Subject: Battery cabinet to stand beside our 10 to 20 kVA UPS

Hello,

Our three-phase UPS runs too briefly for customers who have to shut down servers in order. We need an external battery cabinet, a narrow tower on wheels, and expect to sell 600 a year.

It feeds the UPS through a split DC link of +120 V, neutral and -120 V, at up to 100 A. We want at least 7.5 kWh nominal. Please use the battery our service vans carry: sealed, 12 V, 9 Ah, 151 x 65 x 94 mm, 2.36 kg, about 20 milliohms, with 6.35 mm tabs. It may be used in any position except upside down. One failed battery must not cost the customer the 100 A.

The gap beside the UPS is 280 mm wide. Depth and height may each be up to 1000 mm, and the filled cabinet up to 300 kg. Two people roll it in over a level floor; after that it must stay put and stand a sideways tilt of 10 degrees. For battery work it can be rolled out again. One technician with hand tools must be able to change any single battery without taking out the others.

Our cables come to the rear: four single cores, 7 to 13 mm across, three with M8 lugs and the earth with M6. A technician must be able to cut the cabinet off by hand, and a short in those cables must be cleared inside the cabinet.

It stands indoors at 0 to 40 °C, in rooms where people work, so it must be silent. Protection is IP20 to IEC 60529. To match the UPS, the front should be hinged and lockable, open by at least 85 degrees, and take a 50 N push at its free edge when fully open.

We are a general equipment maker with our own fabrication, machining, finishing and wiring shops, and regular suppliers of castings, mouldings, extrusions, pressings and electrical parts.

Regards,
Product manager, power systems

---

**What 7.5 kWh and 100 A come to**

A link of 240 V needs 240 / 12 = 20 batteries in series, with the neutral at the middle. One such string holds 240 x 9 = 2.16 kWh. Three strings give 6.5 kWh, which is too little; four give 8.64 kWh from 80 batteries. Each string then carries 25 A, or 33 A when one is out.

The batteries alone weigh 80 x 2.36 = 189 kg. The structure has to carry that in a very narrow body, and still let any one battery out.

**Which way the batteries face**

Standing on their bases, four would fit across the 280 mm gap and five in the depth: 20 to a tray, four trays. But the tabs would then lie under the tray above, and changing one battery would mean drawing out 47 kg.

I stand them on end instead, in two rows of ten, back to back, with their tabs towards the sides. A row is 10 x 65 = 650 mm long. One tier is one string: the left row gives the positive half, the right row the negative. Four tiers at 192 mm pitch make 768 mm. With a side panel off, every tab on that side is in view and a battery slides straight out. The price is that the cabinet must leave its gap for this work.

**Holding a row without trapping it**

Each row needs its own clamps, so that it can be freed while its neighbour stays tight. Tabs lanced up from each deck form a stop between the rows, one for each pair of batteries. An angle above each tier stops the upper edges.

A channel across the lids presses the row inward through foam. At about 25 kPa on 612 x 16 mm that is some 245 N. A row weighs 231 N and at 10 degrees presses outward with only 231 x sin 10 = 40 N. A Z bar holds the row down, and a sliding angle closes its rear end. All are screwed from the side. The shelf edge above leaves 192 - 30 - 151 = 11 mm of headroom.

**A frame that stands with its sides off**

Load-bearing side panels would save a frame, but they have to come off with 189 kg inside. So the frame is welded: a folded base pan with a hat channel under it, two front posts, a bulkhead behind the batteries, and rails round the top. Pan and hat channel are 2 mm S235, the rest is 1.5 and 2 mm DC01, with thicker S235 where castors and feet attach. The covers brace it further.

The lowest tier stands on the base. Three shelves in 2 mm galvanised sheet carry the others. A full one takes 465 N over a clear span of 668 mm: 465 x 668 / 8 = 38.8 Nm, or about 48 MPa in the side flanges, with their screw holes taken out.

**Standing and rolling**

The centre of mass lies about 459 mm up, the mean height of the battery centres. Four castors go as far out as the side bars allow, at 85 mm from the centre line. They trail by 22 mm, so swivelled inward they leave only 63 mm: atan(63 / 459) = 7.8 degrees. That is too little for standing. Two M12 levelling feet, 106 mm out and near mid-length, are screwed down once the cabinet is in place. They give about 13 degrees and stop it rolling.

Each castor is rated at 150 kg. If an uneven floor puts all 242 kg on a diagonal pair, the front one takes about 60%, or 145 kg, because the batteries sit forward of the middle of the wheelbase. That leaves almost no reserve, so castors of a higher rating must replace them.

**Cutting off a row, the cabinet, or a short**

A short draws about 12 V / 20 milliohms = 600 A from each string, 2.4 kA in all. A bought three-pole breaker, 125 A and 10 kA at 500 V DC, clears it and is also the hand switch. Three 125 A links follow it towards the UPS.

A single fuse per row would leave a faulty row tied to the neutral. So each row has a two-pole disconnector with a 40 A fuse at both ends. With one row out, the other three on that side carry 33 A each, 83% of the fuse rating. The 10 AWG silicone leads are good for 51 A.

**The rear 125 mm**

Bars, switchgear and terminals stand between bulkhead and rear panel. The tails from the disconnectors meet on three tinned copper bars, 3 mm thick. Clear of the holes, the narrowest part is 16 mm wide: 100 / 48 = 2.1 A/mm². The bars stand on 25 mm insulators under a clear polycarbonate hood, since they stay live with the breaker off.

Breaker, fuse holder and M8 terminals sit on three equal hat brackets. The buyer's cores come with lugs on, and an M8 lug doesn't pass the 13 mm bore of an M20 gland. So they enter through an opening of 112 x 36 mm, and a bought split frame with four slit grommets closes round them. It sits below the terminal cover, which comes off without touching them.

There is no fan. Air enters through the perforated door and slots in the inner front panel, and leaves by vents at the side and rear. The inner panel also has four 80 mm openings, blanked with film.

**The door**

The door turns on pins at its top and bottom, so its side stays flush. A brass bush carries its weight. A flat stay runs from the base to a slot in the door's sill and stops it at 95 degrees. The stay's line passes 61 mm from the hinge axis, so 50 N at 242 mm pulls it with about 200 N. The worst pin then sees 200 x 6.25 mm in bending, about 59 MPa against a yield of some 400 for drawn 11SMnPb30. A quarter-turn lock hooks behind the inner panel.

**Making 600 a year**

At this volume, dedicated press tools for some forty sheet parts are hard to justify. Every folded metal part is punched or laser-cut and bent on a press brake. That asks for inside radii of one thickness, relief at the corners, and flanges that a standard or gooseneck punch can reach. Thread in thin sheet is a drawn and tapped collar, or a clinch nut. Pins and bushes are turned from bar. Frame parts are zinc-plated; side panels, top and door are powder-coated.

Batteries, castors, feet, lock, breaker, fuse gear, terminals, cable frame and insulators are bought.

**Order of assembly**

1. Weld the frame; fit castors and feet.
2. Slide in the shelves from the front and bolt them to the bulkhead.
3. Fit disconnectors, bars and tails, then the rear panel, wired on the bench.
4. Fit feeds, hood and breaker cover; then front panel and door. Test insulation and earthing while nothing is live.
5. Screw the feet down. Load from the bottom tier up, left and right in turn, clamping each tier before the next.
6. Fit jumpers and leads, check each row's voltage, and only then put in the string fuses.
7. Close sides, top and terminals. Raise the feet for rolling.

**Check against the brief**

- *Link and energy:* met; +120 V, neutral and -120 V, 8.64 kWh.
- *100 A, also with one battery failed:* not met with a row out, otherwise to be tested. Breaker and main links of 100 A would have no margin at that load, so both are of 125 A, the holder's limit, and the cores to the UPS must bear that too, which the buyer has yet to confirm. But 40 °C outside with an estimated 105 W lost in gear and wiring, and about 1 kW in the batteries while they discharge, may lower what switchgear and fuses carry; how far has to be worked out from their makers' derating. The 6.35 mm push-ons on the battery tabs are usually rated at 25 to 30 A, against 33 A with one row out. Push-ons rated for at least 40 A in that heat, like the row's fuses, must replace them, since three rows won't share 100 A evenly; whether a 6.35 mm tab bears that is to be tested.
- *Gap, depth, height:* met; 255 mm over the screw heads, 900 mm over the breaker's lever, 868 mm.
- *Mass:* met; 242 kg filled.
- *Rolling in and out by two people:* not met until it has the stronger castors and the outriggers named below; the push is to be measured.
- *10 degrees sideways, in place:* met against tipping, atan(106 / 459) = 13 degrees with the feet down. At 10 degrees one foot may carry 88% of the weight; stem and base have to be worked out for that.
- *Staying put:* met against rolling once the feet are down; turning them in the gap, some 400 mm behind the front, is to be tested. A side push of roughly 200 N at one end may still slew it round a foot, so a bracket must hold one end.
- *Changing one battery:* met for 79 of the 80, with the feet down so that their stems end below the deck. The front right battery in the lowest tier stands behind the lower hinge plate. It has to be lifted over those 4 mm, with 7 mm to spare under the shelf edge: to be tested there. If that fails, the plate's tail must end 9 mm sooner, since taking out the neighbour would miss the brief.
- *Cables:* met for studs, core sizes and lugs, which pass the opening before the split frame is closed; the frame's grip has to be tested. The thickest cores turn up tightly behind the panel; to be tested.
- *Cutting off by hand, clearing a short:* the short, met, 2.4 kA against 10 kA; by hand, met outside the gap, open inside it. The lever is at the rear; whether it can be reached in the gap has to be asked of the buyer.
- *Silence:* met; no fan.
- *IP20:* to be tested with the probe; the vent slots are 5 mm wide.
- *Door:* keyed lock, met; 95 degrees, met outside the gap, open inside it. The 50 N push is met on pin stress; the stop as a whole is to be tested.

Weak spots, all still open:

- On castors swivelled inward it tips at under 8 degrees, about 170 N at the top, so it is rolled lengthwise only. Until the gap's sides hold it, outriggers with rollers must stand out from both side bars; their reach has to be worked out, and whether the pan's 2 mm flanges, which hold those bars, bear the load.
- With sides off and all weight on the feet, the base is estimated at 135 MPa, close to the yield of the softest DC01. Pan and hat channel are therefore of S235: 235 / 135 = 1.7 against yield. This needs a load test.
- The fuse carrier has no interlock and must be opened only with the breaker off. Drawn under load it would arc at the hand, so a slide must free it only with the breaker off, and keep the breaker off until it is shut. Its guides, and its travel between lever and carrier, have to be worked out.
- The open door reaches some 36 mm past the side, and the gap leaves 25 mm in all, so the cabinet may have to come forward a little first, with its feet raised. If the buyer can't agree to that, the hinge axis must move inward.

The stronger push-ons and castors, the end bracket, the outriggers and the fuse carrier's slide are not in the model that follows. I can't release it without them: the last two keep people from harm, the others are needed to meet the brief.

design.py (build123d, millimetres) builds the pieces and their assembly, and ends with product, the parts list, where each made piece names the folder of its shop programs. Its other words: bodies: what moves as one, the first standing still; joins: how the copies of a body hold; joints: a tree, each at 0 in the pose drawn; after: joints that move first; holds_by: the pair that keeps a setting, or hand, or load; stops: copies that meet at the end of a range; loops: pins that close a linkage; rolls: how it runs on the floor; order: each copy with the way it comes from, and how far; show: about six seconds of the product at work; along: threaded on before the wire is fixed; yearly: how many are made in a year; spec: the ratings, loads, sizes and flows of such a product; turn: leaves its place by turning; tools: tool points with their payload; harnesses: wires and cables with their ends, holds and runs, cut to length. Part 1 of 4:

FILE: design.py
"""External battery cabinet of a three-phase UPS: four strings of twenty 12 V 9 Ah blocks, +120 V / N / -120 V, 100 A."""
import functools
import math
from collections import namedtuple

from build123d import *


# ---- Envelope: x from the centre line, y from the door's front, z from the floor
WIDTH, DEPTH, HEIGHT = 250, 900, 868
HALF = WIDTH / 2
BODY_FRONT, BODY_REAR, BODY_BOTTOM = 35, 880, 93
BODY_MID = (BODY_FRONT + BODY_REAR) / 2

# ---- Sheet; every bend has an inside radius of one thickness
SKIN_T, FRAME_T, DECK_T, PLATE_T = 1.2, 1.5, 2, 4
FILM_T, FILM_R = 0.5, 5  # insulating film and its corners
COLLAR_H = 1.3  # drawn and tapped collars
CLEAR = {4: 4.5, 5: 5.5, 6: 6.6, 12: 13.5}  # ISO 273 medium
CLINCH = {4: (5.4, 7.9, 2), 5: (6.4, 8.7, 2), 6: (8.7, 11, 4)}  # self-clinching nuts: hole, body, height
TRUSS_HEAD, SMALL_HEAD = (9.4, 2.5, 0.6), (7, 2.6, 1.5)  # JIS B 1111 truss and pan heads, M4: across, high, rim
COVER_SCREW_L, CLINCH_SPIGOT_L = 8, 0.9
PAN_HEAD = {4: (8, 3.1), 5: (9.5, 3.7)}  # ISO 7045: across, high
BOLT_HEAD = {5: (8, 3.5), 6: (10, 4)}  # ISO 4017: across flats, high
SPRING_WASHER = {4: (4.3, 9, 1), 5: (5.3, 11, 1.2), 6: (6.4, 14, 1.5), 8: (8.4, 18, 2)}  # DIN 6796: bore, outside, thickness; the cone is pressed flat
INNER = HALF - SKIN_T
CEILING = HEIGHT - SKIN_T

# ---- End panels
FRONT_Y, REAR_Y = 38, 878  # their outer faces
FRAME_FRONT, FRAME_REAR = FRONT_Y + DECK_T, REAR_Y - FRAME_T
PANEL_FLANGE, FLANGE_LOW, FLANGE_TOP = 24, 100, 842
END_SCREW_X, END_SCREW_LOW = 70, 106.5
FAN_D, FAN_HOLES = 80, 71.5  # empty seats for 80 mm fans
FAN_X, FAN_ZS = 56.5, (173, 375)
FAN_LAP = 8  # of the black film that blanks them
SLOT_W, SLOT_L, SLOT_PITCH = 5, 32, 12.5
SLOT_COUNT, SLOT_ZS = 7, (236, 306)
REAR_VENT_Z, REAR_VENT_COUNT = 363, 15  # air outlet, clear of all bare live metal

# ---- Frame
DECK_Z = BODY_BOTTOM + DECK_T
BASE_FLANGE_Z, BASE_FLANGE_YS = 76, (46, 858)
BASE_LIP_Z, BASE_LIP_W, RELIEF = 114, 200, 3
SIDE_BAR_T, SIDE_BAR_H, SIDE_BAR_YS = 4, 15, (150, BASE_FLANGE_YS[1])
KEEL_W, KEEL_Z, KEEL_YS = 68, 76.5, (97, 812)
KEEL_BRIM = 15
BAY_YS = (64, 730)  # each side is open between post and bulkhead
BAY_Y = sum(BAY_YS) / 2
POST_X, POST_FRONT, POST_D = 102, 42.5, 17  # outer face of the posts and of the bulkhead's flanges; a post's own flange
POST_INNER = POST_X - FRAME_T
BULKHEAD_Y = 752  # its rear face
POST_TENON, BULKHEAD_TENON, TENON_Y, MORTISE_W = 10, 40, 57, 2  # tabs that locate them in the deck
BEARER_W, BEARER_H, LEDGE_PLAY = 18, 20, 0.5  # the angles under a shelf's ends
STOP_RISE = 45  # one more bearer is each tier's front stop
HEADER_L, HEADER_W = 688, 20
RAIL_X, RAIL_Z = 112.5, 847.5
RAIL_D, RAIL_H = INNER - RAIL_X, CEILING - RAIL_Z
CROSS_RAILS = ((FRAME_FRONT, -1), (FRAME_REAR, 1), (BULKHEAD_Y, -1))  # each web's face, and the way it looks; the third ties the top rails to the bulkhead

# ---- Covers
SEAM_Z, SEAM_GAP = 847, 1
SKIRT_Z, SKIRT_YS = 73.5, (75, 860)
RETURN_YS = (55, 858)  # the side panel's top edge, turned in
RETURN_W = 10
TOP_SCREW_Z, SKIRT_SCREW_Z = 857, 83
EDGE_SCREW_PITCH, UPRIGHT_SCREW_Y = 278, 404  # from the middle of the side
EDGE_SCREW_YS = [BODY_MID + k * EDGE_SCREW_PITCH for k in (-1, 0, 1)]
UPRIGHT_SCREWS = {BODY_MID - UPRIGHT_SCREW_Y: (142, 370, 577, 826), BODY_MID + UPRIGHT_SCREW_Y: (142, 370, 598, 826)}
PALLET_HOLE_D = 6  # for the shipping brackets
PALLET_HOLE_YS = [BODY_MID + d for d in (-215, -90, 90, 215)]
VENT_D, VENT_PITCH, VENT_RISE = 3.2, 8, 3.6
VENT_COLUMNS, VENT_ROWS = 11, 69
VENT_Y, VENT_TOP = 803, 817
LINER_L, LINER_H, LINER_Z = 660, 730, 100

# ---- Door
DOOR_BACK, DOOR_CHAMFER = 34, 18
STRIP_X, STRIP_RETURN_X = 99, 84  # where an edge strip begins on the face, and where its rear flange ends
STRIP_ANGLE = math.atan2(DOOR_CHAMFER, HALF - STRIP_X)
SHEET_X, SHEET_Y = STRIP_X - SKIN_T * math.sin(STRIP_ANGLE), SKIN_T * math.cos(STRIP_ANGLE)
SHEET_TOP = HEIGHT - 1
WING = 18  # lap behind each edge strip
MESH_D, MESH_PITCH, MESH_RISE, MESH_COLUMNS = 5, 10.2, 7.75, 19
MESH_FIELDS = ((836, 12, 0), (621, 64, 1))  # top row, rows, 1 if the top row is a short one
BRACE_L, BRACE_ZS, BRACE_BRIM = 192, (640, 690), 14  # behind the plain band
SILL_LIP = 31
HEAD_LIP, CAP_R, CAP_RELIEF = 10, 2, 2
BUMPER_X, BUMPER_ZS, BUMPER_DS = -105, (160, 800), (8.4, 10)
DOOR_STUD, FRONT_STUD = (92, DOOR_BACK, 732), (50, FRAME_FRONT, 700)  # bonding studs

# ---- Door's hinges, stay and lock
HINGE_X, HINGE_Y, DOOR_SWING = 117, 25, 95
LEAF_W, LEAF_NECK, LEAF_TAIL_L = 12, 9, 48
LEAF_TAIL_W, LOWER_TAIL_W = 8, 17
LEAF_X = RAIL_X + LEAF_TAIL_W  # the tails' outer edge
LEAF_NOTCH_Y, LEAF_ROOM = 19.5, 2  # the hinge strip's notches round the leaves
HEAD_ROOM = 3  # under the upper leaf: the pin's clip, and the scatter of two weldments
LEAF_ZS = (DECK_Z, CEILING - FRAME_T - PLATE_T)
BUSH_D, BUSH_L, BUSH_FLANGE_D, BUSH_FLANGE_T = 8, 1.7, 11, 3.5
BUSH_BORE, BUSH_HOLE, BUSH_CHAMFER = 6.1, 8.2, 0.3
END_PLAY = 0.3  # under a pin's clip
CAP_LOW, CAP_HIGH = LEAF_ZS[0] + PLATE_T + BUSH_FLANGE_T, LEAF_ZS[1] - HEAD_ROOM  # the caps' outer faces
PIN_D, PIN_HOLE = 6, 6.3
PIN_HEAD_D, PIN_HEAD_T, PIN_TIP, PIN_CHAMFER = 11, 1.5, 2, 0.4
CLIP_D, CLIP_T, CLIP_MOUTH, GROOVE_D, GROOVE_W = 11, 0.7, 4.1, 5, 0.75  # DIN 6799 clip, size 5
HINGE_GRIP, STAY_GRIP = PLATE_T + BUSH_FLANGE_T + BUSH_L + END_PLAY, DECK_T + PLATE_T + END_PLAY
PIVOT_GRIP, PIVOT_TIP = PLATE_T + END_PLAY, 8  # the upper pin runs on through the door's head
STAY_L, STAY_W = 140, 16
STAY_X, STAY_Y = 40, 20  # the stay's fixed pivot, on a tongue of the base
TONGUE_W, TONGUE_NOSE, TONGUE_R = 36, 9, 8
STAY_OPEN = Vector(HINGE_X, HINGE_Y) + Vector(STAY_X - HINGE_X, STAY_Y - HINGE_Y).rotate(Axis.Z, -DOOR_SWING)  # that pivot, seen from the open door
SHOE_XS = (STAY_X - STAY_L, STAY_OPEN.X - math.sqrt(STAY_L**2 - (STAY_OPEN.Y - STAY_Y) ** 2))  # the stay's sliding end: door shut, door open
SHOE_PLAY, SHOE_OVERRUN = 0.4, 2  # in the sill's slot: across it, and past the shut end
LOCK_X, LOCK_Y = -70, 17
LOCK_D, LOCK_FLATS, LOCK_L, LOCK_SQUARE = 16, 14, 13, 7
BEZEL_DS, BEZEL_H, LOCK_NUT_FLATS, LOCK_NUT_H = (20, 17), 4, 19, 4
PLUG_D, PLUG_HEAD_D, PLUG_HEAD_T, PLUG_PLAY = 11, 13, 2, 0.1
KEYWAY, PLUG_TAP = (7, 1.8, 9), 9  # wide, thick and deep; depth of the cam screw's thread
CAM_Z = CAP_HIGH - LOCK_L - 0.2
CAM_HUB, CAM_ARM = 8, (4.5, 14)  # metal round the lock's axis; the arm's two edges
CAM_HOOK, CAM_TIP, CAM_RAMP, CAM_PLAY = 8, -7, (4, 1.5), 0.4  # the hook: its depth, tip, lead-in and play behind the panel
CAM_SWEEP, KEEPER_H = 27, 6  # the hook's slot in the front panel

# ---- Castors and feet
CASTOR_X, CASTOR_YS, CASTOR_H = 85, (107, 815), 87
CASTOR_TURNS = (9, 4, 0, 0)
CASTOR_PLATE, CASTOR_HOLES, CASTOR_T = (64, 90), (46, 70), 2.5
CASTOR_PAD_R, CASTOR_PLATE_R = 5, 7
RACE_DS, RACE_RIM = (44, 52), 1.5  # the swivel's upper ball race
KINGPIN_D, KINGPIN_HEAD_D, KINGPIN_HEAD_T, CASTOR_PLAY = 10, 28, 3, 0.1
WHEEL_D, WHEEL_W, TRAIL, AXLE_D = 63, 32, 22, 8
WHEEL_CROWN, WHEEL_DISH = 4, 3
DISH_RS, HUB_PLAY = (18, 16, 10, 8), 0.3  # the dished side, from the rim in to the hub
FORK_R, FORK_TOP, FORK_HALF = 27.5, 80, 20
FORK_COLLAR, FORK_EDGE_R, FORK_EYE_R, FORK_FLAT = 8, 3, 8, 10
FORK_THROAT = (-1, 52)  # a point of the legs' hollow front edge
AXLE_FLATS, AXLE_HEAD, AXLE_NUT = 12, 4, 3
FOOT_X, FOOT_Y = 106, 420  # one under each side, against tipping
FOOT_D, FOOT_HEX, FOOT_LIFT = 38, 19, 48  # screwed fully up, for rolling
FOOT_PAD_T, FOOT_CUP_ZS, FOOT_CUP_R, FOOT_FLATS = 4, (12, 13), 4, 18
FOOT_THREAD, FOOT_PITCH, FOOT_L, FOOT_NUT_H = 12, 1.75, 89, 6
BOSS_D, BOSS_SPIGOT, BOSS_CHAMFER = 22, 17, 0.5
BOSS_Z = FOOT_LIFT + FOOT_HEX + FOOT_NUT_H  # the lock nut's seat, just below the skirt's edge
BOSS_L, DOUBLER_T = CASTOR_H - BOSS_Z, BODY_BOTTOM - CASTOR_H
BRIDGE_XS, BRIDGE_W, BRIDGE_R = (KEEL_W / 2 + KEEL_BRIM + 1, INNER - DECK_T - SIDE_BAR_T), 50, 3

# ---- Battery tiers
TIER_COUNT, TIER_PITCH = 4, 192
TIER_ZS = [DECK_Z + k * TIER_PITCH for k in range(TIER_COUNT)]
SHELF_SCREW_X, SHELF_SCREW_DROP = 79, 13.5
SHELF_FLANGE, SHELF_PLAY = 30, 1  # play at each side
SHELF_X, SHELF_REAR, FRAME_TOP = POST_INNER - SHELF_PLAY, BULKHEAD_Y - FRAME_T, TIER_ZS[-1] + TIER_PITCH
BLOCK_L, BLOCK_W, BLOCK_H, LID_H = 151, 65, 94, 14  # 12 V 9 Ah, standing on end with its lid outward
TAB_W, TAB_T, TAB_L = 6.35, 0.8, 8  # quick-connect tab, series 250
TAB_Y, TAB_TIP, TAB_RISE = 20, 53, 5  # its place on the lid
TAB_NECK, TAB_SEAL = 2, (10, 12, 1)
BLOCK_CHAMFER, LID_SEAM = 1.5, 1
VALVE_XS, VALVE_W, VALVE_SINK = (-68, 35), 22, 0.6  # the strip over the six valves
ROW_COUNT, ROW_SCATTER = 10, 11  # a row may be so much longer or shorter
BLOCK_YS = [BAY_YS[0] + (k + 0.5) * BLOCK_W for k in range(ROW_COUNT)]
LANCE_W, LANCE_L = 20, 9  # the centre stops in each deck
SPINE_W, SPINE_H, SPINE_YS = 18, 22, (BAY_YS[0], SHELF_REAR - BEARER_W)  # the centre stop over each tier
ROW_X = DECK_T / 2  # a row's back lies against both

# ---- Each row's clamps; the foam is soft EPDM sponge, ASTM D1056 2A1, about 25 kPa as squeezed
RETAINER_L, RETAINER_H, RETAINER_D, RETAINER_RISE = 664, 30, 19, 66
EAR_L, EAR_H, EAR_SCREW, EAR_PLAY = 16, 18, 9, 1  # the retainer's flat ends, and their play in the front panel's notches
PAD_YS, PAD_W, PAD_T = (68, 680), 16, 11
TIE_COUNT, TIE_PITCH, TIE_SLACK = 7, 107, 1  # releasable ties, each through a slot and round the edge of the retainer's upper flange
TIE_SLOT, TIE_OUT, LEAD_OUT = (6, 3), 10, 14
TIE_YS = [(k - (TIE_COUNT - 1) / 2) * TIE_PITCH for k in range(TIE_COUNT)]
STOP_LEG, STOP_REACH, STOP_STUD = 22, 42, 14  # the end stop
END_CUSHION, END_SQUEEZE = (30, 26, 4), 1  # 20 N
STOP_Y = BAY_YS[0] + ROW_COUNT * BLOCK_W + END_CUSHION[2] - END_SQUEEZE
HOLD_L, HOLD_REACH, HOLD_LIP, HOLD_TOP = 650, 22, 10, 174  # the hold-down
HOLD_SCREW_YS, HOLD_SCREW_RISE, HOLD_FLOAT, HOLD_TAB = (-240, 0, 240), 169, 2.5, 16
TOP_CUSHION, TOP_SQUEEZE, CUSHION_MARGIN = (10, 640, 6), 2, 2  # 160 N
HOLD_RISE = BLOCK_L + TOP_CUSHION[2] - TOP_SQUEEZE

# ---- String disconnectors and their looms; rises count from each tier's floor
DUCT_X, DUCT_D, DUCT_FLANGE = 48.5, 57, 16.5  # the walls' outer faces, their width and flanges
DUCT_Y, DUCT_REAR = BULKHEAD_Y + DUCT_D / 2, BULKHEAD_Y + DUCT_D
STRING_RISE, STRING_RAIL_L, STRING_RAIL_FIX = 86, 50, 16
DUCT_TOP = TIER_ZS[-1] + 2 * STRING_RISE
DUCT_Z = (DECK_Z + DUCT_TOP) / 2
LOOM_TAB_X, LOOM_TAB_H, LOOM_TIE_PITCH = 110, 122, 108  # a tab behind each disconnector; the looms are tied to it above and below the disconnector
LOOM_XS, LOOM_BRIDGE, LOOM_LIFT = (88, 106), 10, 6.5  # the pole loom, tied through two slots; the neutral loom, through one and round the tab's edge
STRING_POLE, STRING_H, STRING_SHOULDER = 26.5, 96, 44  # two-pole disconnector for 14x51 links
STRING_GRIP, STRING_GRIP_ZS, SCREW_CAP_T = 5, (12, 20), 0.6
LAMP_D, LAMP_Z = 4, 2  # its blown-fuse lamps

# ---- Collector bars, above the breaker and behind its hatch; every joint faces the hatch
INSULATOR_H, INSULATOR_FLATS, INSULATOR_STUD, INSULATOR_TAP = 25, 15, 10, 9
BAR_W, BAR_T, BAR_PITCH, BAR_GAP, BAR_R = 16, 3, 27, 17, 2  # a bar's narrowest part; the feeds' pitch; air between a pole bar and the neutral bar over it
BUS_Y = DUCT_REAR + FRAME_T  # the face on which the insulators stand
BAR_Y = BUS_Y + INSULATOR_H
LUG_X, LUG_Z, LUG_PITCH = 57, 710, 13  # one column of lugs at each side, all pointing outward, where there is no bar
POLE_LUG_ZS = [LUG_Z + k * LUG_PITCH for k in range(TIER_COUNT)]
NEUTRAL_LUG_ZS = [POLE_LUG_ZS[-1] + BAR_W + BAR_GAP + k * LUG_PITCH for k in range(TIER_COUNT)]
POLE_FEED_Z, NEUTRAL_FEED_Z = 780, NEUTRAL_LUG_ZS[-1]
BAR_FIX_X, BAR_FIX_ZS = 41, (POLE_LUG_ZS[-1], POLE_LUG_ZS[0], 817)  # two insulators under each pole bar, then the neutral bar's
SHIELD_T, SHIELD_W, SHIELD_D, SHIELD_ZS = 1.5, 140, 52, (697.5, 833.5)  # it passes the hatch
SHIELD_Y = BAR_Y + BAR_T + SPRING_WASHER[4][2] + INSULATOR_H + SHIELD_T  # its outer face
LUG_SLOT, FEED_SLOT = (8, 29), (12, 37)  # open slots in its walls: width, and depth to the middle of the round end

# ---- IEC 60269 cylindrical links: across, long, cap, place in the holder; the room in which a carrier swings, and its cradle
Fuse = namedtuple("Fuse", "d length cap at well_ys well_zs carrier_w cradle jaw")
MAIN_FUSE = Fuse(22.2, 58, 15, (35, -26), (5, 48.5), (-58, 24), 28.5, (12, 26, 41), (12, 10))
STRING_FUSE = Fuse(14.3, 51, 13, (33, -15), (13, 42.5), (-44, 26.5), 19, (8, 18, 33), (8, 9))

# ---- Rear panel's gear
POLE = 35.5  # pitch of the fuse holder's poles
WINDOW_H, WINDOW_PLAY = 46.5, 2.5
HOLDER_Z, BREAKER_Z, TERMINAL_Z = 480, 650, 285
SADDLE_SCREW_X, SADDLE_SCREW_DROPS, CHEEK_SCREW = 85, (7, 57), 9
SADDLE_X, SADDLE_BRIM, SADDLE_FIX_X = 74, 95, 54
SADDLE_UP, SADDLE_DOWN = 20, 70
CHEEK_FOOT, CHEEK_LEG, CHEEK_H = 16, 25, 20
DIN_W, DIN_TROUGH, DIN_D, DIN_T = 35, 27, 7.5, 1  # EN 60715 top-hat rail 35 x 7.5
DIN_L, DIN_SETBACK = 130, 53
DIN_SLOT, DIN_PITCH = (15, 5.3), 25
DIN_PLAY, DIN_HOOK, DIN_HOOK_YS = 0.15, 1.5, (-1.2, -3, -5)  # a device's foot: each hook's reach, its catch, nose and back
DIN_Y = REAR_Y - DIN_SETBACK  # the lips' front face
SADDLE_Y = DIN_Y - DIN_D
SHOULDER, CAGE_Y = 50, 25  # modular devices, from the rail
CAGE_D, CAGE_SCREW_D, CAGE_SCREW_IN, SHOULDER_BEVEL = 11, 8, 9, (6, 3)
NOSE_H, CARRIER_W, POLE_SEAM = 43, MAIN_FUSE.carrier_w, 0.5
CARRIER_TOP, CARRIER_PLAY, FINGER_ROOM = 22, 0.6, 3
GRIP_ZS, GRIP_OUT, GRIP_RS = (2.5, 20.5), 9, (8, 1.5)
WELL_SILL, TIE_PIN_D = -19.6, 3
HOLDER_H, HOLDER_NOSE = 126, 60
CARRIER_PIVOT, CARRIER_SWING = (58, -16.5), 60
LABEL_ZS, LABEL_T = (-18.5, -7.5), 1.5
NAIL_D, NAIL_RISE, LABEL_RELIEF, LABEL_MARGIN = 13, 3, 0.8, 2
LABEL_POCKET = 0.3
BREAKER_POLE, BREAKER_H, BREAKER_NOSE, BREAKER_NOSE_H = 27, 90, 63, 45
BREAKER_PLAY = 1  # in its cover's window
TOGGLE_Y, TOGGLE_SWING = 59, 60
TOGGLE_W, TOGGLE_D, TOGGLE_T, TOGGLE_PLAY = 12, 13, 5, 0.4
TOGGLE_PIN_L, TOGGLE_BAR_L, TOGGLE_BAR_YS, TOGGLE_BAR_T = 74, 70, (11, 17), 7
TERMINAL_POLE, TERMINAL_ROW, TERMINAL_SEAT, TERMINAL_STUD = 31, 17, 14, 20
TERMINAL_LINK = (20, 2 * TERMINAL_ROW + 20, 3)  # wide, long, thick
TERMINAL_EAR_T, TERMINAL_EAR_W, TERMINAL_EAR_END = 4, 20, 6
TERMINAL_L, BARRIER_T, BARRIER_H = 62, 3, 22
HATCH_W, HATCH_ZS = 128, (190, 325)
BREAKER_HATCH_W, BREAKER_HATCH_ZS = 144, (595, 835)  # it opens on the breaker and on all three bars
HATCH_LAP, HATCH_R, HATCH_SCREW_OUT = 15, 4, 8  # the covers over them
ENTRY_W, ENTRY_H, ENTRY_Z = 112, 36, 143  # the opening for the UPS's cores, which come with their lugs on
ENTRY_FRAME, ENTRY_FIX, ENTRY_EAR = (147, 58, 17), (130, 32), (16.5, 3)  # the split frame over it: wide, high, deep; its screws' pitches; its ears' width and thickness
GROMMET_COUNT, GROMMET_PITCH, GROMMET_W = 4, 27, 22  # one core of 7 to 13 each: earth, plus, neutral, minus
GROMMET_RIB, GROMMET_BORE, GROMMET_SLIT = (25, 4), 10, 0.4  # the rib's width and thickness; the bore is chosen to suit the core
EARTH_X, EARTH_DROP, BASE_STUD = 56, 56, (14, 826, BODY_BOTTOM)

# ---- Straight crimped ring lugs: stud, palm's width and thickness, barrel's bore, outside and length
Lug = namedtuple("Lug", "stud wide t bore outside length")
STRING_LUG, BOND_LUG = Lug(5, 10, 1, 5.5, 6.5, 9), Lug(4, 8, 0.8, 3.8, 5, 8)
FEED_LUG, OUTPUT_LUG, EARTH_LUG = Lug(6, 14, 2.2, 7, 9.5, 15), Lug(8, 16, 2, 7, 9.5, 15), Lug(6, 12, 2, 5.5, 8, 13)

# ---- Wires: free lengths
JUMPER_L, JUMPER_DROOP = 44, 27
POLE_LEAD_L, POLE_LEAD_WAY = 132, ((106, 716, 110), (111, 736, 132), (102, 760, 156))  # and where it is led: out, back, above the tier's floor
NEUTRAL_LS, NEUTRAL_LIFT, NEUTRAL_WAY = (128, 145), 3.3, ((113, 747, 62), (100, 772, 12))  # before and after its ties
# Tails: from a cage to the first tie; from the last tie to each lug; the top tier's, which goes straight to its lug; each with where it is led
Tails = namedtuple("Tails", "root root_way fans top top_way")
POLE_TAILS = Tails(88, ((72, 790, 3),), (110, 128, 146), 150, ((73, 790, 8), (86, 819, 18), (94, 829, 55)))
NEUTRAL_TAILS = Tails(94, ((97, 810, 185),), (104, 119, 134), 82, ((90, 815, 165),))
FAN_OUT_X, FAN_OUT_STEP, FAN_OUT_DROP = 92, 6, 22  # a loom's tails lie side by side before they turn in to their lugs
FEED_LS, LINK_CABLE_LS, OUTPUT_L, EARTH_L = (97, 55), (53, 55), 85, 123  # of two lengths the first is the neutral's
BOND_L, BOND_LOOP = 185, (-20, 24, 714)

LEFT, RIGHT, FRONT, BACK, DOWN, UP = (-1, 0, 0), (1, 0, 0), (0, -1, 0), (0, 1, 0), (0, 0, -1), (0, 0, 1)
SIDES = (-1, 1)
ON, UNDER = (Align.CENTER, Align.CENTER, Align.MIN), (Align.CENTER, Align.CENTER, Align.MAX)


def span(size, middle=0):
    return middle - size / 2, middle + size / 2


def facing(way, points):
    """Places whose z axis points along way: a screw's head lies on that side."""
    return [Location(Plane(tuple(p), x_dir=BACK if way[0] else RIGHT, z_dir=way)) for p in points]


def raised(places, by):
    return [place * Pos(0, 0, by) for place in places]


def behind(places, depth):
    """The same axes, seen from the far face of the work."""
    return [place * Pos(0, 0, -depth) * Rot(180, 0, 0) for place in places]


def on_washers(places, d):
    return raised(places, SPRING_WASHER[d][2])


def pointing(places, ways):
    """The same seats, each turned so that its x axis lies along its way."""
    return [Location(Plane(place.position, x_dir=way, z_dir=place.z_axis.direction)) for place, way in zip(places, ways)]


# ---- Places of the fastenings, shared by the screws and their holes
def upright_screws(side):
    return facing((side, 0, 0), [(side * HALF, y, z) for y, zs in UPRIGHT_SCREWS.items() for z in zs])


def edge_screws(side, z):
    return facing((side, 0, 0), [(side * HALF, y, z) for y in EDGE_SCREW_YS])


def end_screws(way, y):
    return facing(way, [(s * END_SCREW_X, y, z) for z in (END_SCREW_LOW, TOP_SCREW_Z) for s in SIDES])


def row_seats(x, ys, rise):
    """Seats that face outward beside each row in turn."""
    return [place for s, z in ROWS for place in facing((s, 0, 0), [(s * x, y, z + rise) for y in ys])]


def hold_x(z):
    """The face that carries a tier's hold-down: the next shelf's flange, or a header."""
    return POST_INNER if z == TIER_ZS[-1] else SHELF_X


def hatch_screws(zs):
    return facing(BACK, [(s * HATCH_W / 2, REAR_Y + FRAME_T, z) for z in (zs[0] - HATCH_SCREW_OUT, zs[1] + HATCH_SCREW_OUT) for s in SIDES])


SIDE_BAR_TAPS = {**dict.fromkeys(EDGE_SCREW_YS, 4), **dict.fromkeys(PALLET_HOLE_YS, 5)}  # place along the skirt: thread
CASTORS = [(s * CASTOR_X, y) for y in CASTOR_YS for s in SIDES]
BOSSES = facing(UP, [(s * FOOT_X, FOOT_Y, CASTOR_H) for s in SIDES])
SOLES = raised(BOSSES, FOOT_LIFT - CASTOR_H)
FORKS = [Pos(x, y, 0) * Rot(0, 0, turn) for (x, y), turn in zip(CASTORS, CASTOR_TURNS)]
WHEELS = [fork * Pos(0, TRAIL, WHEEL_D / 2) * Rot(0, 90, 0) for fork in FORKS]
CASTOR_BOLTS = facing(DOWN, [(x + i * CASTOR_HOLES[0] / 2, y + j * CASTOR_HOLES[1] / 2, CASTOR_H - CASTOR_T) for x, y in CASTORS for i in SIDES for j in SIDES])
ROWS = [(s, z) for z in TIER_ZS for s in SIDES]
SHELF_BOLTS = facing(BACK, [(s * SHELF_SCREW_X, BULKHEAD_Y, z - SHELF_SCREW_DROP) for z in TIER_ZS[1:] for s in SIDES])
SHELF_SCREWS = facing(FRONT, [(k * SHELF_SCREW_X, FRONT_Y, z - SHELF_SCREW_DROP) for z in TIER_ZS[1:] for k in (-1, 0, 1)])
LEDGE_ZS = [z + TIER_PITCH - SHELF_FLANGE for z in TIER_ZS]
BEARER_ZS = LEDGE_ZS + [z + STOP_RISE for z in TIER_ZS]
RETAINER_HOLES = span(RETAINER_L + 2 * EAR_SCREW)
RETAINER_SCREW_YS = [BAY_Y + y for y in RETAINER_HOLES]
RETAINER_SEATS = row_seats(POST_X, RETAINER_SCREW_YS, RETAINER_RISE)
RETAINER_SCREWS = raised(RETAINER_SEATS, DECK_T)
STOP_SEATS = row_seats(POST_X + DECK_T, [STOP_Y - STOP_STUD], RETAINER_RISE)
HOLD_SCREWS = [place for s, z in ROWS for place in facing((s, 0, 0), [(s * (hold_x(z) + FRAME_T), BAY_Y + y, z + HOLD_SCREW_RISE) for y in HOLD_SCREW_YS])]
INSULATORS = facing(BACK, [(s * BAR_FIX_X, BUS_Y, z) for z in BAR_FIX_ZS for s in SIDES])
BAR_SEATS = raised(INSULATORS, INSULATOR_H + BAR_T)
BAR_SCREWS, SHIELD_POSTS = on_washers(BAR_SEATS[:2], 4), on_washers(BAR_SEATS[2:], 4)  # at the corners a second insulator clamps the bar and carries the shield
SHIELD_SCREWS = raised(SHIELD_POSTS, INSULATOR_H + SHIELD_T)
LUG_SEATS = facing(BACK, [(s * LUG_X, BAR_Y + BAR_T, z) for z in POLE_LUG_ZS + NEUTRAL_LUG_ZS for s in SIDES])
FEED_SEATS = facing(BACK, [(k * BAR_PITCH, BAR_Y + BAR_T, POLE_FEED_Z if k else NEUTRAL_FEED_Z) for k in (-1, 0, 1)])
LOOM_TIE_ZS = [z + rise for z in TIER_ZS for rise in span(LOOM_TIE_PITCH, STRING_RISE)]
STRING_RAILS = [Pos(s * (DUCT_X + DIN_D), DUCT_Y, z + STRING_RISE) * Rot(0, 0, -90 * s) for s, z in ROWS]
SADDLE_ZS = (HOLDER_Z, BREAKER_Z, TERMINAL_Z)
SADDLE_SCREWS = facing(BACK, [(s * SADDLE_SCREW_X, REAR_Y, z - drop) for z in SADDLE_ZS for s in SIDES for drop in SADDLE_SCREW_DROPS])
DEVICE_ZS = SADDLE_ZS[:2]
CHEEK_SCREWS = facing(BACK, [(x, REAR_Y, HOLDER_Z) for x in span(3 * POLE + 2 * CHEEK_SCREW)])
HATCH_SCREWS, BREAKER_SCREWS = hatch_screws(HATCH_ZS), hatch_screws(BREAKER_HATCH_ZS)
ENTRY_SCREWS = facing(BACK, [(x, REAR_Y + ENTRY_EAR[1], z) for x in span(ENTRY_FIX[0]) for z in span(ENTRY_FIX[1], ENTRY_Z)])
GROMMET_XS = [(k - (GROMMET_COUNT - 1) / 2) * GROMMET_PITCH for k in range(GROMMET_COUNT)]
TERMINALS = facing(BACK, [(k * TERMINAL_POLE, SADDLE_Y + TERMINAL_SEAT, TERMINAL_Z + s * TERMINAL_ROW) for s in (1, -1) for k in (-1, 0, 1)])
EARTH_STUDS = facing(BACK, [(s * EARTH_X, SADDLE_Y - FRAME_T, TERMINAL_Z - EARTH_DROP) for s in SIDES]) + facing(UP, [BASE_STUD])
EARTH_SEATS = raised(EARTH_STUDS[:2], FRAME_T) + raised(EARTH_STUDS[2:], DECK_T)
BOND_STUDS = facing(FRONT, [DOOR_STUD, FRONT_STUD])
BOND_SEATS = raised(BOND_STUDS[:1], SKIN_T) + raised(BOND_STUDS[1:], DECK_T)
STRING_LUGS = pointing(LUG_SEATS, [LEFT, RIGHT] * len(ROWS))
FEED_LUGS, OUTPUT_LUGS = pointing(FEED_SEATS, [DOWN] * 3), pointing(TERMINALS[:3], [UP] * 3)
EARTH_LUGS, BOND_LUGS = pointing(EARTH_SEATS[1:], [DOWN, RIGHT]), pointing(BOND_SEATS, [LEFT] * 2)
LUG_TOPS = raised(LUG_SEATS, STRING_LUG.t)  # where the washers lie; the field's terminals have no lug yet
FEED_TOPS, BOND_TOPS = raised(FEED_SEATS, FEED_LUG.t), raised(BOND_SEATS, BOND_LUG.t)
TERMINAL_TOPS, EARTH_TOPS = raised(TERMINALS[:3], OUTPUT_LUG.t) + TERMINALS[3:], EARTH_SEATS[:1] + raised(EARTH_SEATS[1:], EARTH_LUG.t)
HINGE_PINS = facing(DOWN, [(HINGE_X, HINGE_Y, LEAF_ZS[0])]) + facing(UP, [(SHOE_XS[0], STAY_Y, CAP_LOW + BUSH_L)])  # the second is the stay's sliding end
PIVOT_PIN = facing(UP, [(HINGE_X, HINGE_Y, LEAF_ZS[1] + PLATE_T)])
BUSHES = facing(DOWN, [(HINGE_X, HINGE_Y, CAP_LOW), (SHOE_XS[0], STAY_Y, CAP_LOW)])
STAY_PIN = facing(DOWN, [(STAY_X, STAY_Y, BODY_BOTTOM)])
CAM_SEAT = facing(DOWN, [(LOCK_X, LOCK_Y, CAM_Z - DECK_T)])


# ---- Features, each added to or cut from the part that is being built
def outline(points, radii=None):
    """A closed sketch through points; radii: corner number to radius."""
    with BuildSketch() as sketch:
        with BuildLine():
            Polyline(*points, close=True)
        make_face()
        for corner, radius in (radii or {}).items():
            fillet(sketch.vertices().sort_by_distance((*points[corner], 0))[0], radius)
    return sketch.sketch


def bent(points, t):
    """The section of a folded sheet: one face runs through points, the metal lies to their left."""
    line = [Vector(p) for p in points]
    ways = [(b - a).normalized() for a, b in zip(line, line[1:])]
    lefts = [Vector(-w.Y, w.X) for w in ways]
    far = [p + (a + b) * (t / (1 + a.dot(b))) for p, a, b in zip(line, lefts[:1] + lefts, lefts + lefts[-1:])]
    radii = {}
    for k, (a, b) in enumerate(zip(ways, ways[1:]), 1):
        radii[k], radii[-1 - k] = (2 * t, t) if a.cross(b).Z > 0 else (t, 2 * t)
    return outline([(p.X, p.Y) for p in line + far[::-1]], radii)


def along_x(sketch, x0, x1, mode=Mode.ADD):
    """Extrudes a sketch drawn in (y, z)."""
    extrude(Plane.YZ.offset(x0) * sketch, x1 - x0, dir=RIGHT, mode=mode)


def along_y(sketch, y0, y1, mode=Mode.ADD):
    """Extrudes a sketch drawn in (x, z)."""
    extrude(Plane.XZ.offset(-y0) * sketch, y1 - y0, dir=BACK, mode=mode)


def along_z(sketch, z0, z1, mode=Mode.ADD):
    """Extrudes a sketch drawn in (x, y)."""
    extrude(Plane.XY.offset(z0) * sketch, z1 - z0, dir=UP, mode=mode)


def turned(points, radii=None, mode=Mode.ADD):
    """Revolves a profile drawn in (radius, z)."""
    revolve(Plane.XZ * outline(points, radii), Axis.Z, mode=mode)


def block(xs, ys, zs, mode=Mode.ADD):
    with Locations(tuple(sum(pair) / 2 for pair in (xs, ys, zs))):
        Box(*(abs(b - a) for a, b in (xs, ys, zs)), mode=mode)


def holes(places, d, depth=8):
    with Locations(*places):
        Cylinder(d / 2, depth, align=UNDER, mode=Mode.SUBTRACT)


def pegs(places, d, length):
    with Locations(*places):
        Cylinder(d / 2, length, align=ON)


def tapped_collars(places, d, t):
    """Collars drawn away from the face that the places lie on, and tapped."""
    pegs(behind(places, t), d + t, COLLAR_H)
    holes(places, d, t + COLLAR_H)


def centre_stops(top):
    """Tabs lanced up from a deck on its centre line, one between each two blocks that stand back to back."""
    under, tip = top - DECK_T, top - DECK_T / 2 + LANCE_L
    tab = outline([(-ROW_X, under), (ROW_X, under), (ROW_X, tip), (-ROW_X, tip)], {0: DECK_T / 2})
    for y in BLOCK_YS:
        block((-LANCE_L, 0), span(LANCE_W, y), (under, top), Mode.SUBTRACT)
        along_y(tab, *span(LANCE_W, y))


def staggered(middle, top, columns, rows, pitch, rise, short_first=0):
    """Centres of a field of holes, long and short rows in turn."""
    counts = [columns - (row + short_first) % 2 for row in range(rows)]
    return [(middle + (k - (n - 1) / 2) * pitch, top - row * rise) for row, n in enumerate(counts) for k in range(n)]


def perforated(sketch, centres, d):
    face = sketch.face()
    return Face(face.outer_wire(), [*face.inner_wires(), *(Wire.make_circle(d / 2, Plane((u, v, 0))) for u, v in centres)])


def vent_slots(centres, count):
    with BuildSketch() as sketch:
        with Locations(*centres), GridLocations(SLOT_PITCH, 0, count, 1):
            SlotOverall(SLOT_L, SLOT_W, rotation=90)
    return sketch.sketch


def hexagon(flats):
    with BuildSketch() as sketch:
        RegularPolygon(flats / 2, 6, major_radius=False)
    return sketch.sketch


def rounded_plate(us, vs, radius):
    return outline([(us[0], vs[0]), (us[1], vs[0]), (us[1], vs[1]), (us[0], vs[1])], dict.fromkeys(range(4), radius))


def double_d(d, flats, at=(0, 0)):
    with BuildSketch() as sketch:
        with Locations(at):
            Circle(d / 2)
            Rectangle(flats, d, mode=Mode.INTERSECT)
    return sketch.sketch


# ---- Frame
def make_base():
    """Pan that carries the lowest tier: sides folded down for the skirts, ends folded up for the end panels, a tongue for the door's stay."""
    deck, (left, right), nose = (BODY_BOTTOM, DECK_Z), span(TONGUE_W, STAY_X), STAY_Y - TONGUE_NOSE
    with BuildPart() as base:
        along_y(bent([(INNER, BASE_FLANGE_Z), (INNER, DECK_Z), (-INNER, DECK_Z), (-INNER, BASE_FLANGE_Z)], DECK_T), *BASE_FLANGE_YS)
        block(span(2 * INNER - 5 * DECK_T), (FRAME_FRONT, FRAME_REAR), deck)
        for y in (FRAME_FRONT, FRAME_REAR):
            block(span(BASE_LIP_W + 2 * RELIEF), span(6 * DECK_T, y), deck, Mode.SUBTRACT)
        along_x(bent([(FRAME_FRONT, BASE_LIP_Z), (FRAME_FRONT, BODY_BOTTOM), (FRAME_REAR, BODY_BOTTOM), (FRAME_REAR, BASE_LIP_Z)], DECK_T), *span(BASE_LIP_W))
        block((left - RELIEF, right + RELIEF), span(6 * DECK_T, FRAME_FRONT), (BODY_BOTTOM, BASE_LIP_Z), Mode.SUBTRACT)
        along_z(outline([(left, nose), (right, nose), (right, KEEL_YS[0]), (left, KEEL_YS[0])], {0: TONGUE_R, 1: TONGUE_R}), *deck)
        holes(STAY_PIN, PIN_HOLE)
        for y, d in SIDE_BAR_TAPS.items():
            holes(facing(RIGHT, [(INNER, y, SKIRT_SCREW_Z)]), CLEAR[d], WIDTH)
        tapped_collars(end_screws(FRONT, FRAME_FRONT)[:2] + end_screws(BACK, FRAME_REAR)[:2], 4, DECK_T)
        holes(CASTOR_BOLTS, CLEAR[6], 12)
        holes(raised(BOSSES, DECK_Z - CASTOR_H), CLEAR[FOOT_THREAD])
        with BuildSketch(Plane.XY.offset(BODY_BOTTOM)):  # mortises for posts and bulkhead
            with Locations(*[(s * (POST_X - FRAME_T / 2), TENON_Y) for s in SIDES]):
                SlotCenterToCenter(POST_TENON - 1, MORTISE_W, rotation=90)
            with Locations((0, BULKHEAD_Y - FRAME_T / 2)):
                SlotCenterToCenter(BULKHEAD_TENON - 1, MORTISE_W)
        extrude(amount=DECK_T, mode=Mode.SUBTRACT)
        holes(EARTH_SEATS[2:], 6)
        centre_stops(DECK_Z)
    return base.part


def make_side_bar():
    """Flat bar inside each flange of the base: it carries the bulkhead's load to the castors, and is tapped for the skirt and the shipping brackets."""
    with BuildPart() as bar:
        block(span(SIDE_BAR_T), SIDE_BAR_YS, (BASE_FLANGE_Z, BASE_FLANGE_Z + SIDE_BAR_H))
        for y, d in SIDE_BAR_TAPS.items():
            holes(facing(RIGHT, [(SIDE_BAR_T / 2, y, SKIRT_SCREW_Z)]), d)
    return bar.part


def make_keel():
    """Hat channel under the base, which stiffens the deck."""
    x, brim, under = KEEL_W / 2, KEEL_W / 2 + KEEL_BRIM, BODY_BOTTOM - DECK_T
    with BuildPart() as keel:
        along_y(bent([(-brim, under), (-x, under), (-x, KEEL_Z), (x, KEEL_Z), (x, under), (brim, under)], DECK_T), *KEEL_YS)
    return keel.part


def make_foot_bridge():
    """Doubler under the deck from the keel to a side bar; it spreads a foot's load."""
    with BuildPart() as bridge:
        along_z(rounded_plate([x - FOOT_X for x in BRIDGE_XS], span(BRIDGE_W), BRIDGE_R), 0, DOUBLER_T)
        Hole(BOSS_SPIGOT / 2 + 0.15)
    return bridge.part


def make_foot_boss():
    """M12 boss, located in its bridge by the spigot."""
    with BuildPart() as boss:
        Cylinder(BOSS_D / 2, BOSS_L, align=UNDER)
        Cylinder(BOSS_SPIGOT / 2, DOUBLER_T, align=ON)
        chamfer([boss.edges().filter_by(GeomType.CIRCLE).sort_by(Axis.Z)[end] for end in (0, -1)], BOSS_CHAMFER)
        Hole(FOOT_THREAD / 2)
    return boss.part


def make_castor_pad():
    """Doubler between castor and deck, tapped M6."""
    with BuildPart() as pad:
        with BuildSketch():
            RectangleRounded(*CASTOR_PLATE, CASTOR_PAD_R)
            with GridLocations(*CASTOR_HOLES, 2, 2):
                Circle(6 / 2, mode=Mode.SUBTRACT)
        extrude(amount=BODY_BOTTOM - CASTOR_H)
    return pad.part


@functools.cache
def make_right_post():
    """Angle ahead of the rows, with a tenon in the deck; its flange stops short of the hinge leaf."""
    web, root = (POST_INNER, POST_X), POST_FRONT + 3 * FRAME_T
    with BuildPart() as post:
        along_z(bent([(POST_INNER, BAY_YS[0]), (POST_INNER, POST_FRONT), (POST_X + POST_D, POST_FRONT)], FRAME_T), FLANGE_LOW + RELIEF, RAIL_Z)
        block(web, (root, BAY_YS[0]), (DECK_Z, RAIL_Z))
        block(web, span(POST_TENON, TENON_Y), (BODY_BOTTOM, DECK_Z))
        holes(RETAINER_SEATS, CLINCH[5][0])
    return post.part


def make_left_post():
    right = make_right_post()
    with BuildPart() as post:
        mirror(right, Plane.YZ)
    return post.part


def make_bulkhead():
    """Earthed wall between the batteries and the bars; it carries the shelves' rear ends and braces them sideways."""
    with BuildPart() as bulkhead:
        along_z(bent([(POST_X, BAY_YS[1]), (POST_X, BULKHEAD_Y), (-POST_X, BULKHEAD_Y), (-POST_X, BAY_YS[1])], FRAME_T), DECK_Z, FRAME_TOP)
        block(span(BULKHEAD_TENON), (SHELF_REAR, BULKHEAD_Y), (BODY_BOTTOM, DECK_Z))
        holes(RETAINER_SEATS, CLINCH[5][0])
        holes(SHELF_BOLTS, CLEAR[6])
    return bulkhead.part

def make_duct_wall():
    """Channel behind the bulkhead, with a disconnector for each row between its flanges; the looms run up its tabs. The left one stands on its head."""
    y, levels = DUCT_D / 2, [z + STRING_RISE - DUCT_Z for z in TIER_ZS]
    with BuildPart() as wall:
        along_z(bent([(DUCT_FLANGE, y), (-FRAME_T, y), (-FRAME_T, -y), (DUCT_FLANGE, -y)], FRAME_T), *span(DUCT_TOP - DECK_Z))
        for z in levels:
            block((DUCT_FLANGE, LOOM_TAB_X - DUCT_X), (y - FRAME_T, y), span(LOOM_TAB_H, z))
        with BuildSketch(Plane.XZ.offset(-y)):
            with Locations(*[(x - DUCT_X, z - DUCT_Z) for x in (*span(LOOM_BRIDGE, LOOM_XS[0]), LOOM_XS[1] - LOOM_BRIDGE / 2) for z in LOOM_TIE_ZS]):
                SlotOverall(*TIE_SLOT, rotation=90)
        extrude(amount=FRAME_T, mode=Mode.SUBTRACT)
        tapped_collars(facing(RIGHT, [(0, s * STRING_RAIL_FIX, z) for z in levels for s in SIDES]), 4, FRAME_T)
    return wall.part


def make_bus_plate():
    """Welded across the two duct walls; it carries the bars' insulators, and shuts the shield's open side."""
    with BuildPart() as plate:
        block(span(SHIELD_W), (DUCT_REAR, BUS_Y), SHIELD_ZS)
        tapped_collars(INSULATORS, 4, FRAME_T)
    return plate.part


def cross_angle(length):
    """Its top is z = 0, its back y = 0."""
    along_x(bent([(0, -BEARER_H), (0, 0), (-BEARER_W, 0)], FRAME_T), *span(length))


def make_bearer():
    """Rung that spaces the posts; a shelf's front end rests on it."""
    with BuildPart() as bearer:
        cross_angle(2 * POST_INNER)
    return bearer.part


def make_ledge():
    """Spot-welded to the bulkhead; its wings reach under a shelf's side flanges."""
    with BuildPart() as ledge:
        cross_angle(2 * (POST_INNER - RELIEF))
        block(span(2 * (POST_INNER - LEDGE_PLAY)), (-BEARER_W, -3 * FRAME_T), (-FRAME_T, 0))
    return ledge.part


def make_spine():
    """Angle from a bearer to a ledge; its leg hangs between the upper edges of a tier's two rows, so that a retainer can't tip its row inward."""
    with BuildPart() as spine:
        along_y(bent([(ROW_X, -SPINE_H), (ROW_X, 0), (ROW_X - SPINE_W, 0)], DECK_T), *SPINE_YS)
    return spine.part


def make_header():
    """Angle from a post to the bulkhead; it carries the top tier's hold-down, as the shelves' flanges do below."""
    with BuildPart() as header:
        along_y(bent([(0, -SHELF_FLANGE), (0, 0), (-HEADER_W, 0)], DECK_T), *span(HEADER_L))
        tapped_collars(facing(RIGHT, [(0, y, HOLD_SCREW_RISE - TIER_PITCH) for y in HOLD_SCREW_YS]), 4, DECK_T)
    return header.part


def rail(length, screws):
    """Channel along y with its web's outer face at x = 0, and a hole for each screw's clinch nut."""
    with BuildPart() as channel:
        along_y(bent([(-RAIL_D, 0), (0, 0), (0, RAIL_H), (-RAIL_D, RAIL_H)], FRAME_T), *span(length))
        holes(facing(RIGHT, [(0, y, TOP_SCREW_Z - RAIL_Z) for y in screws]), CLINCH[4][0])
    return channel.part


def make_top_rail():
    return rail(2 * (BODY_MID - POST_FRONT), [y - BODY_MID for y in EDGE_SCREW_YS])


def make_cross_rail():
    return rail(2 * RAIL_X, span(2 * END_SCREW_X))


def door_lug(tail):
    """Flat lug about the door's axis; its tail is welded to the frame, and its outer edge leaves room for the open door."""
    outer = LEAF_X - HINGE_X
    with BuildPart() as leaf:
        with BuildSketch():
            Circle(LEAF_W / 2)
            add(outline([(outer, 0), (outer, LEAF_TAIL_L), (outer - tail, LEAF_TAIL_L), (outer - tail, LEAF_NECK), (-LEAF_W / 2, 0)]))
            Circle(PIN_HOLE / 2, mode=Mode.SUBTRACT)
        extrude(amount=PLATE_T)
    return leaf.part


def make_hinge_leaf():
    return door_lug(LEAF_TAIL_W)


def make_lower_leaf():
    """The wider one: it bears the door's weight and the stay's pull."""
    return door_lug(LOWER_TAIL_W)


# ---- Tiers
def make_shelf():
    """Tray for one string, all four edges folded down; its top face is z = 0."""
    relief = 2.5 * DECK_T
    with BuildPart() as shelf:
        along_y(bent([(SHELF_X, -SHELF_FLANGE), (SHELF_X, 0), (-SHELF_X, 0), (-SHELF_X, -SHELF_FLANGE)], DECK_T), FRAME_FRONT + relief, SHELF_REAR - relief)
        along_x(bent([(SHELF_REAR, -SHELF_FLANGE), (SHELF_REAR, 0), (FRAME_FRONT, 0), (FRAME_FRONT, -SHELF_FLANGE)], DECK_T), *span(2 * (SHELF_X - relief)))
        for s in SIDES:
            tapped_collars(facing((s, 0, 0), [(s * SHELF_X, BAY_Y + y, HOLD_SCREW_RISE - TIER_PITCH) for y in HOLD_SCREW_YS]), 4, DECK_T)
        tapped_collars(facing(FRONT, [(k * SHELF_SCREW_X, FRAME_FRONT, -SHELF_SCREW_DROP) for k in (-1, 0, 1)]), 4, DECK_T)
        holes(facing(BACK, [(s * SHELF_SCREW_X, SHELF_REAR, -SHELF_SCREW_DROP) for s in SIDES]), CLINCH[6][0])
        centre_stops(0)
    return shelf.part


def make_hold_down():
    """Z bar over a row's outer edge. The fitter presses on its lip, 55 N at each screw, and tightens that screw in its slot."""
    lip, tab_zs = HOLD_TOP - FRAME_T, (HOLD_SCREW_RISE, HOLD_TOP)
    with BuildPart() as bar:
        along_y(bent([(-HOLD_REACH, HOLD_RISE), (FRAME_T, HOLD_RISE), (FRAME_T, lip), (HOLD_LIP, lip)], FRAME_T), *span(HOLD_L))
        for y in HOLD_SCREW_YS:
            block((0, HOLD_LIP), span(HOLD_TAB + 2 * RELIEF, y), tab_zs, Mode.SUBTRACT)
            block((0, FRAME_T), span(HOLD_TAB, y), tab_zs)
        with BuildSketch(Plane.YZ):
            with Locations(*[(y, HOLD_TOP) for y in HOLD_SCREW_YS]):
                SlotCenterToCenter(2 * (HOLD_TOP - HOLD_SCREW_RISE + HOLD_FLOAT), CLEAR[4], rotation=90)
        extrude(amount=FRAME_T, mode=Mode.SUBTRACT)
    return bar.part


def foam_strip(length, width, t):
    """Self-adhesive foam at its free thickness; fitted, the blocks squeeze it."""
    with BuildPart() as strip:
        Box(length, width, t, align=ON)
    return strip.part


def make_top_cushion():
    return foam_strip(*TOP_CUSHION)


def make_end_cushion():
    return foam_strip(*END_CUSHION)


def make_retainer():
    """Channel outside post and bulkhead, its flat back to the lids; its two screws draw the pad onto a row, and the row onto the centre stops."""
    z = RETAINER_H / 2
    with BuildPart() as retainer:
        along_y(bent([(RETAINER_D, z), (0, z), (0, -z), (RETAINER_D, -z)], DECK_T), *span(RETAINER_L))
        block((0, DECK_T), span(RETAINER_L + 2 * EAR_L), span(EAR_H))
        holes(facing(LEFT, [(0, y, 0) for y in RETAINER_HOLES]), CLEAR[5])
        with BuildSketch(Plane.XY.offset(z)):
            with Locations(*[(TIE_OUT, y) for y in TIE_YS]):
                SlotOverall(*TIE_SLOT, rotation=90)
        extrude(amount=-DECK_T, mode=Mode.SUBTRACT)
        with BuildSketch(Plane.YZ):  # the end stop's slot, at both ends so that it serves either side
            with Locations(*[(s * (STOP_Y - STOP_STUD - BAY_Y), 0) for s in SIDES]):
                SlotCenterToCenter(2 * ROW_SCATTER, CLEAR[5])
        extrude(amount=DECK_T, mode=Mode.SUBTRACT)
    return retainer.part


def make_retainer_pad():
    return foam_strip(PAD_YS[1] - PAD_YS[0], PAD_W, PAD_T)


def make_end_stop():
    """Angle that slides on a retainer's back; it is pushed against the row's last block and locked by its nut."""
    with BuildPart() as stop:
        along_z(bent([(0, -STOP_LEG), (0, DECK_T), (-STOP_REACH, DECK_T)], DECK_T), *span(RETAINER_H))
        holes(facing(RIGHT, [(0, -STOP_STUD, 0)]), 5)
    return stop.part


def make_battery():
    """Valve-regulated block, upright; the positive tab is at +y."""
    with BuildPart() as battery:
        Box(BLOCK_L, BLOCK_W, BLOCK_H, align=ON)
        chamfer(battery.edges().filter_by(Axis.Z), BLOCK_CHAMFER)
        with BuildSketch(Plane.XY.offset(BLOCK_H - LID_H)):  # seam between case and lid
            Rectangle(BLOCK_L, BLOCK_W)
            Rectangle(BLOCK_L - 2 * LID_SEAM, BLOCK_W - 2 * LID_SEAM, mode=Mode.SUBTRACT)
        extrude(amount=LID_SEAM, mode=Mode.SUBTRACT)
        block(VALVE_XS, span(VALVE_W), (BLOCK_H - VALVE_SINK, BLOCK_H), Mode.SUBTRACT)
        low, top, root = BLOCK_H + TAB_RISE, BLOCK_H + TAB_RISE + TAB_T, TAB_TIP + TAB_L + TAB_NECK
        tab = outline([(TAB_TIP, low), (root, low), (root, BLOCK_H), (root + TAB_T, BLOCK_H), (root + TAB_T, top), (TAB_TIP, top)])
        for s in SIDES:
            with Locations((root, s * TAB_Y, BLOCK_H)):
                Box(*TAB_SEAL, align=ON)
            along_y(tab, *span(TAB_W, s * TAB_Y))
    return battery.part
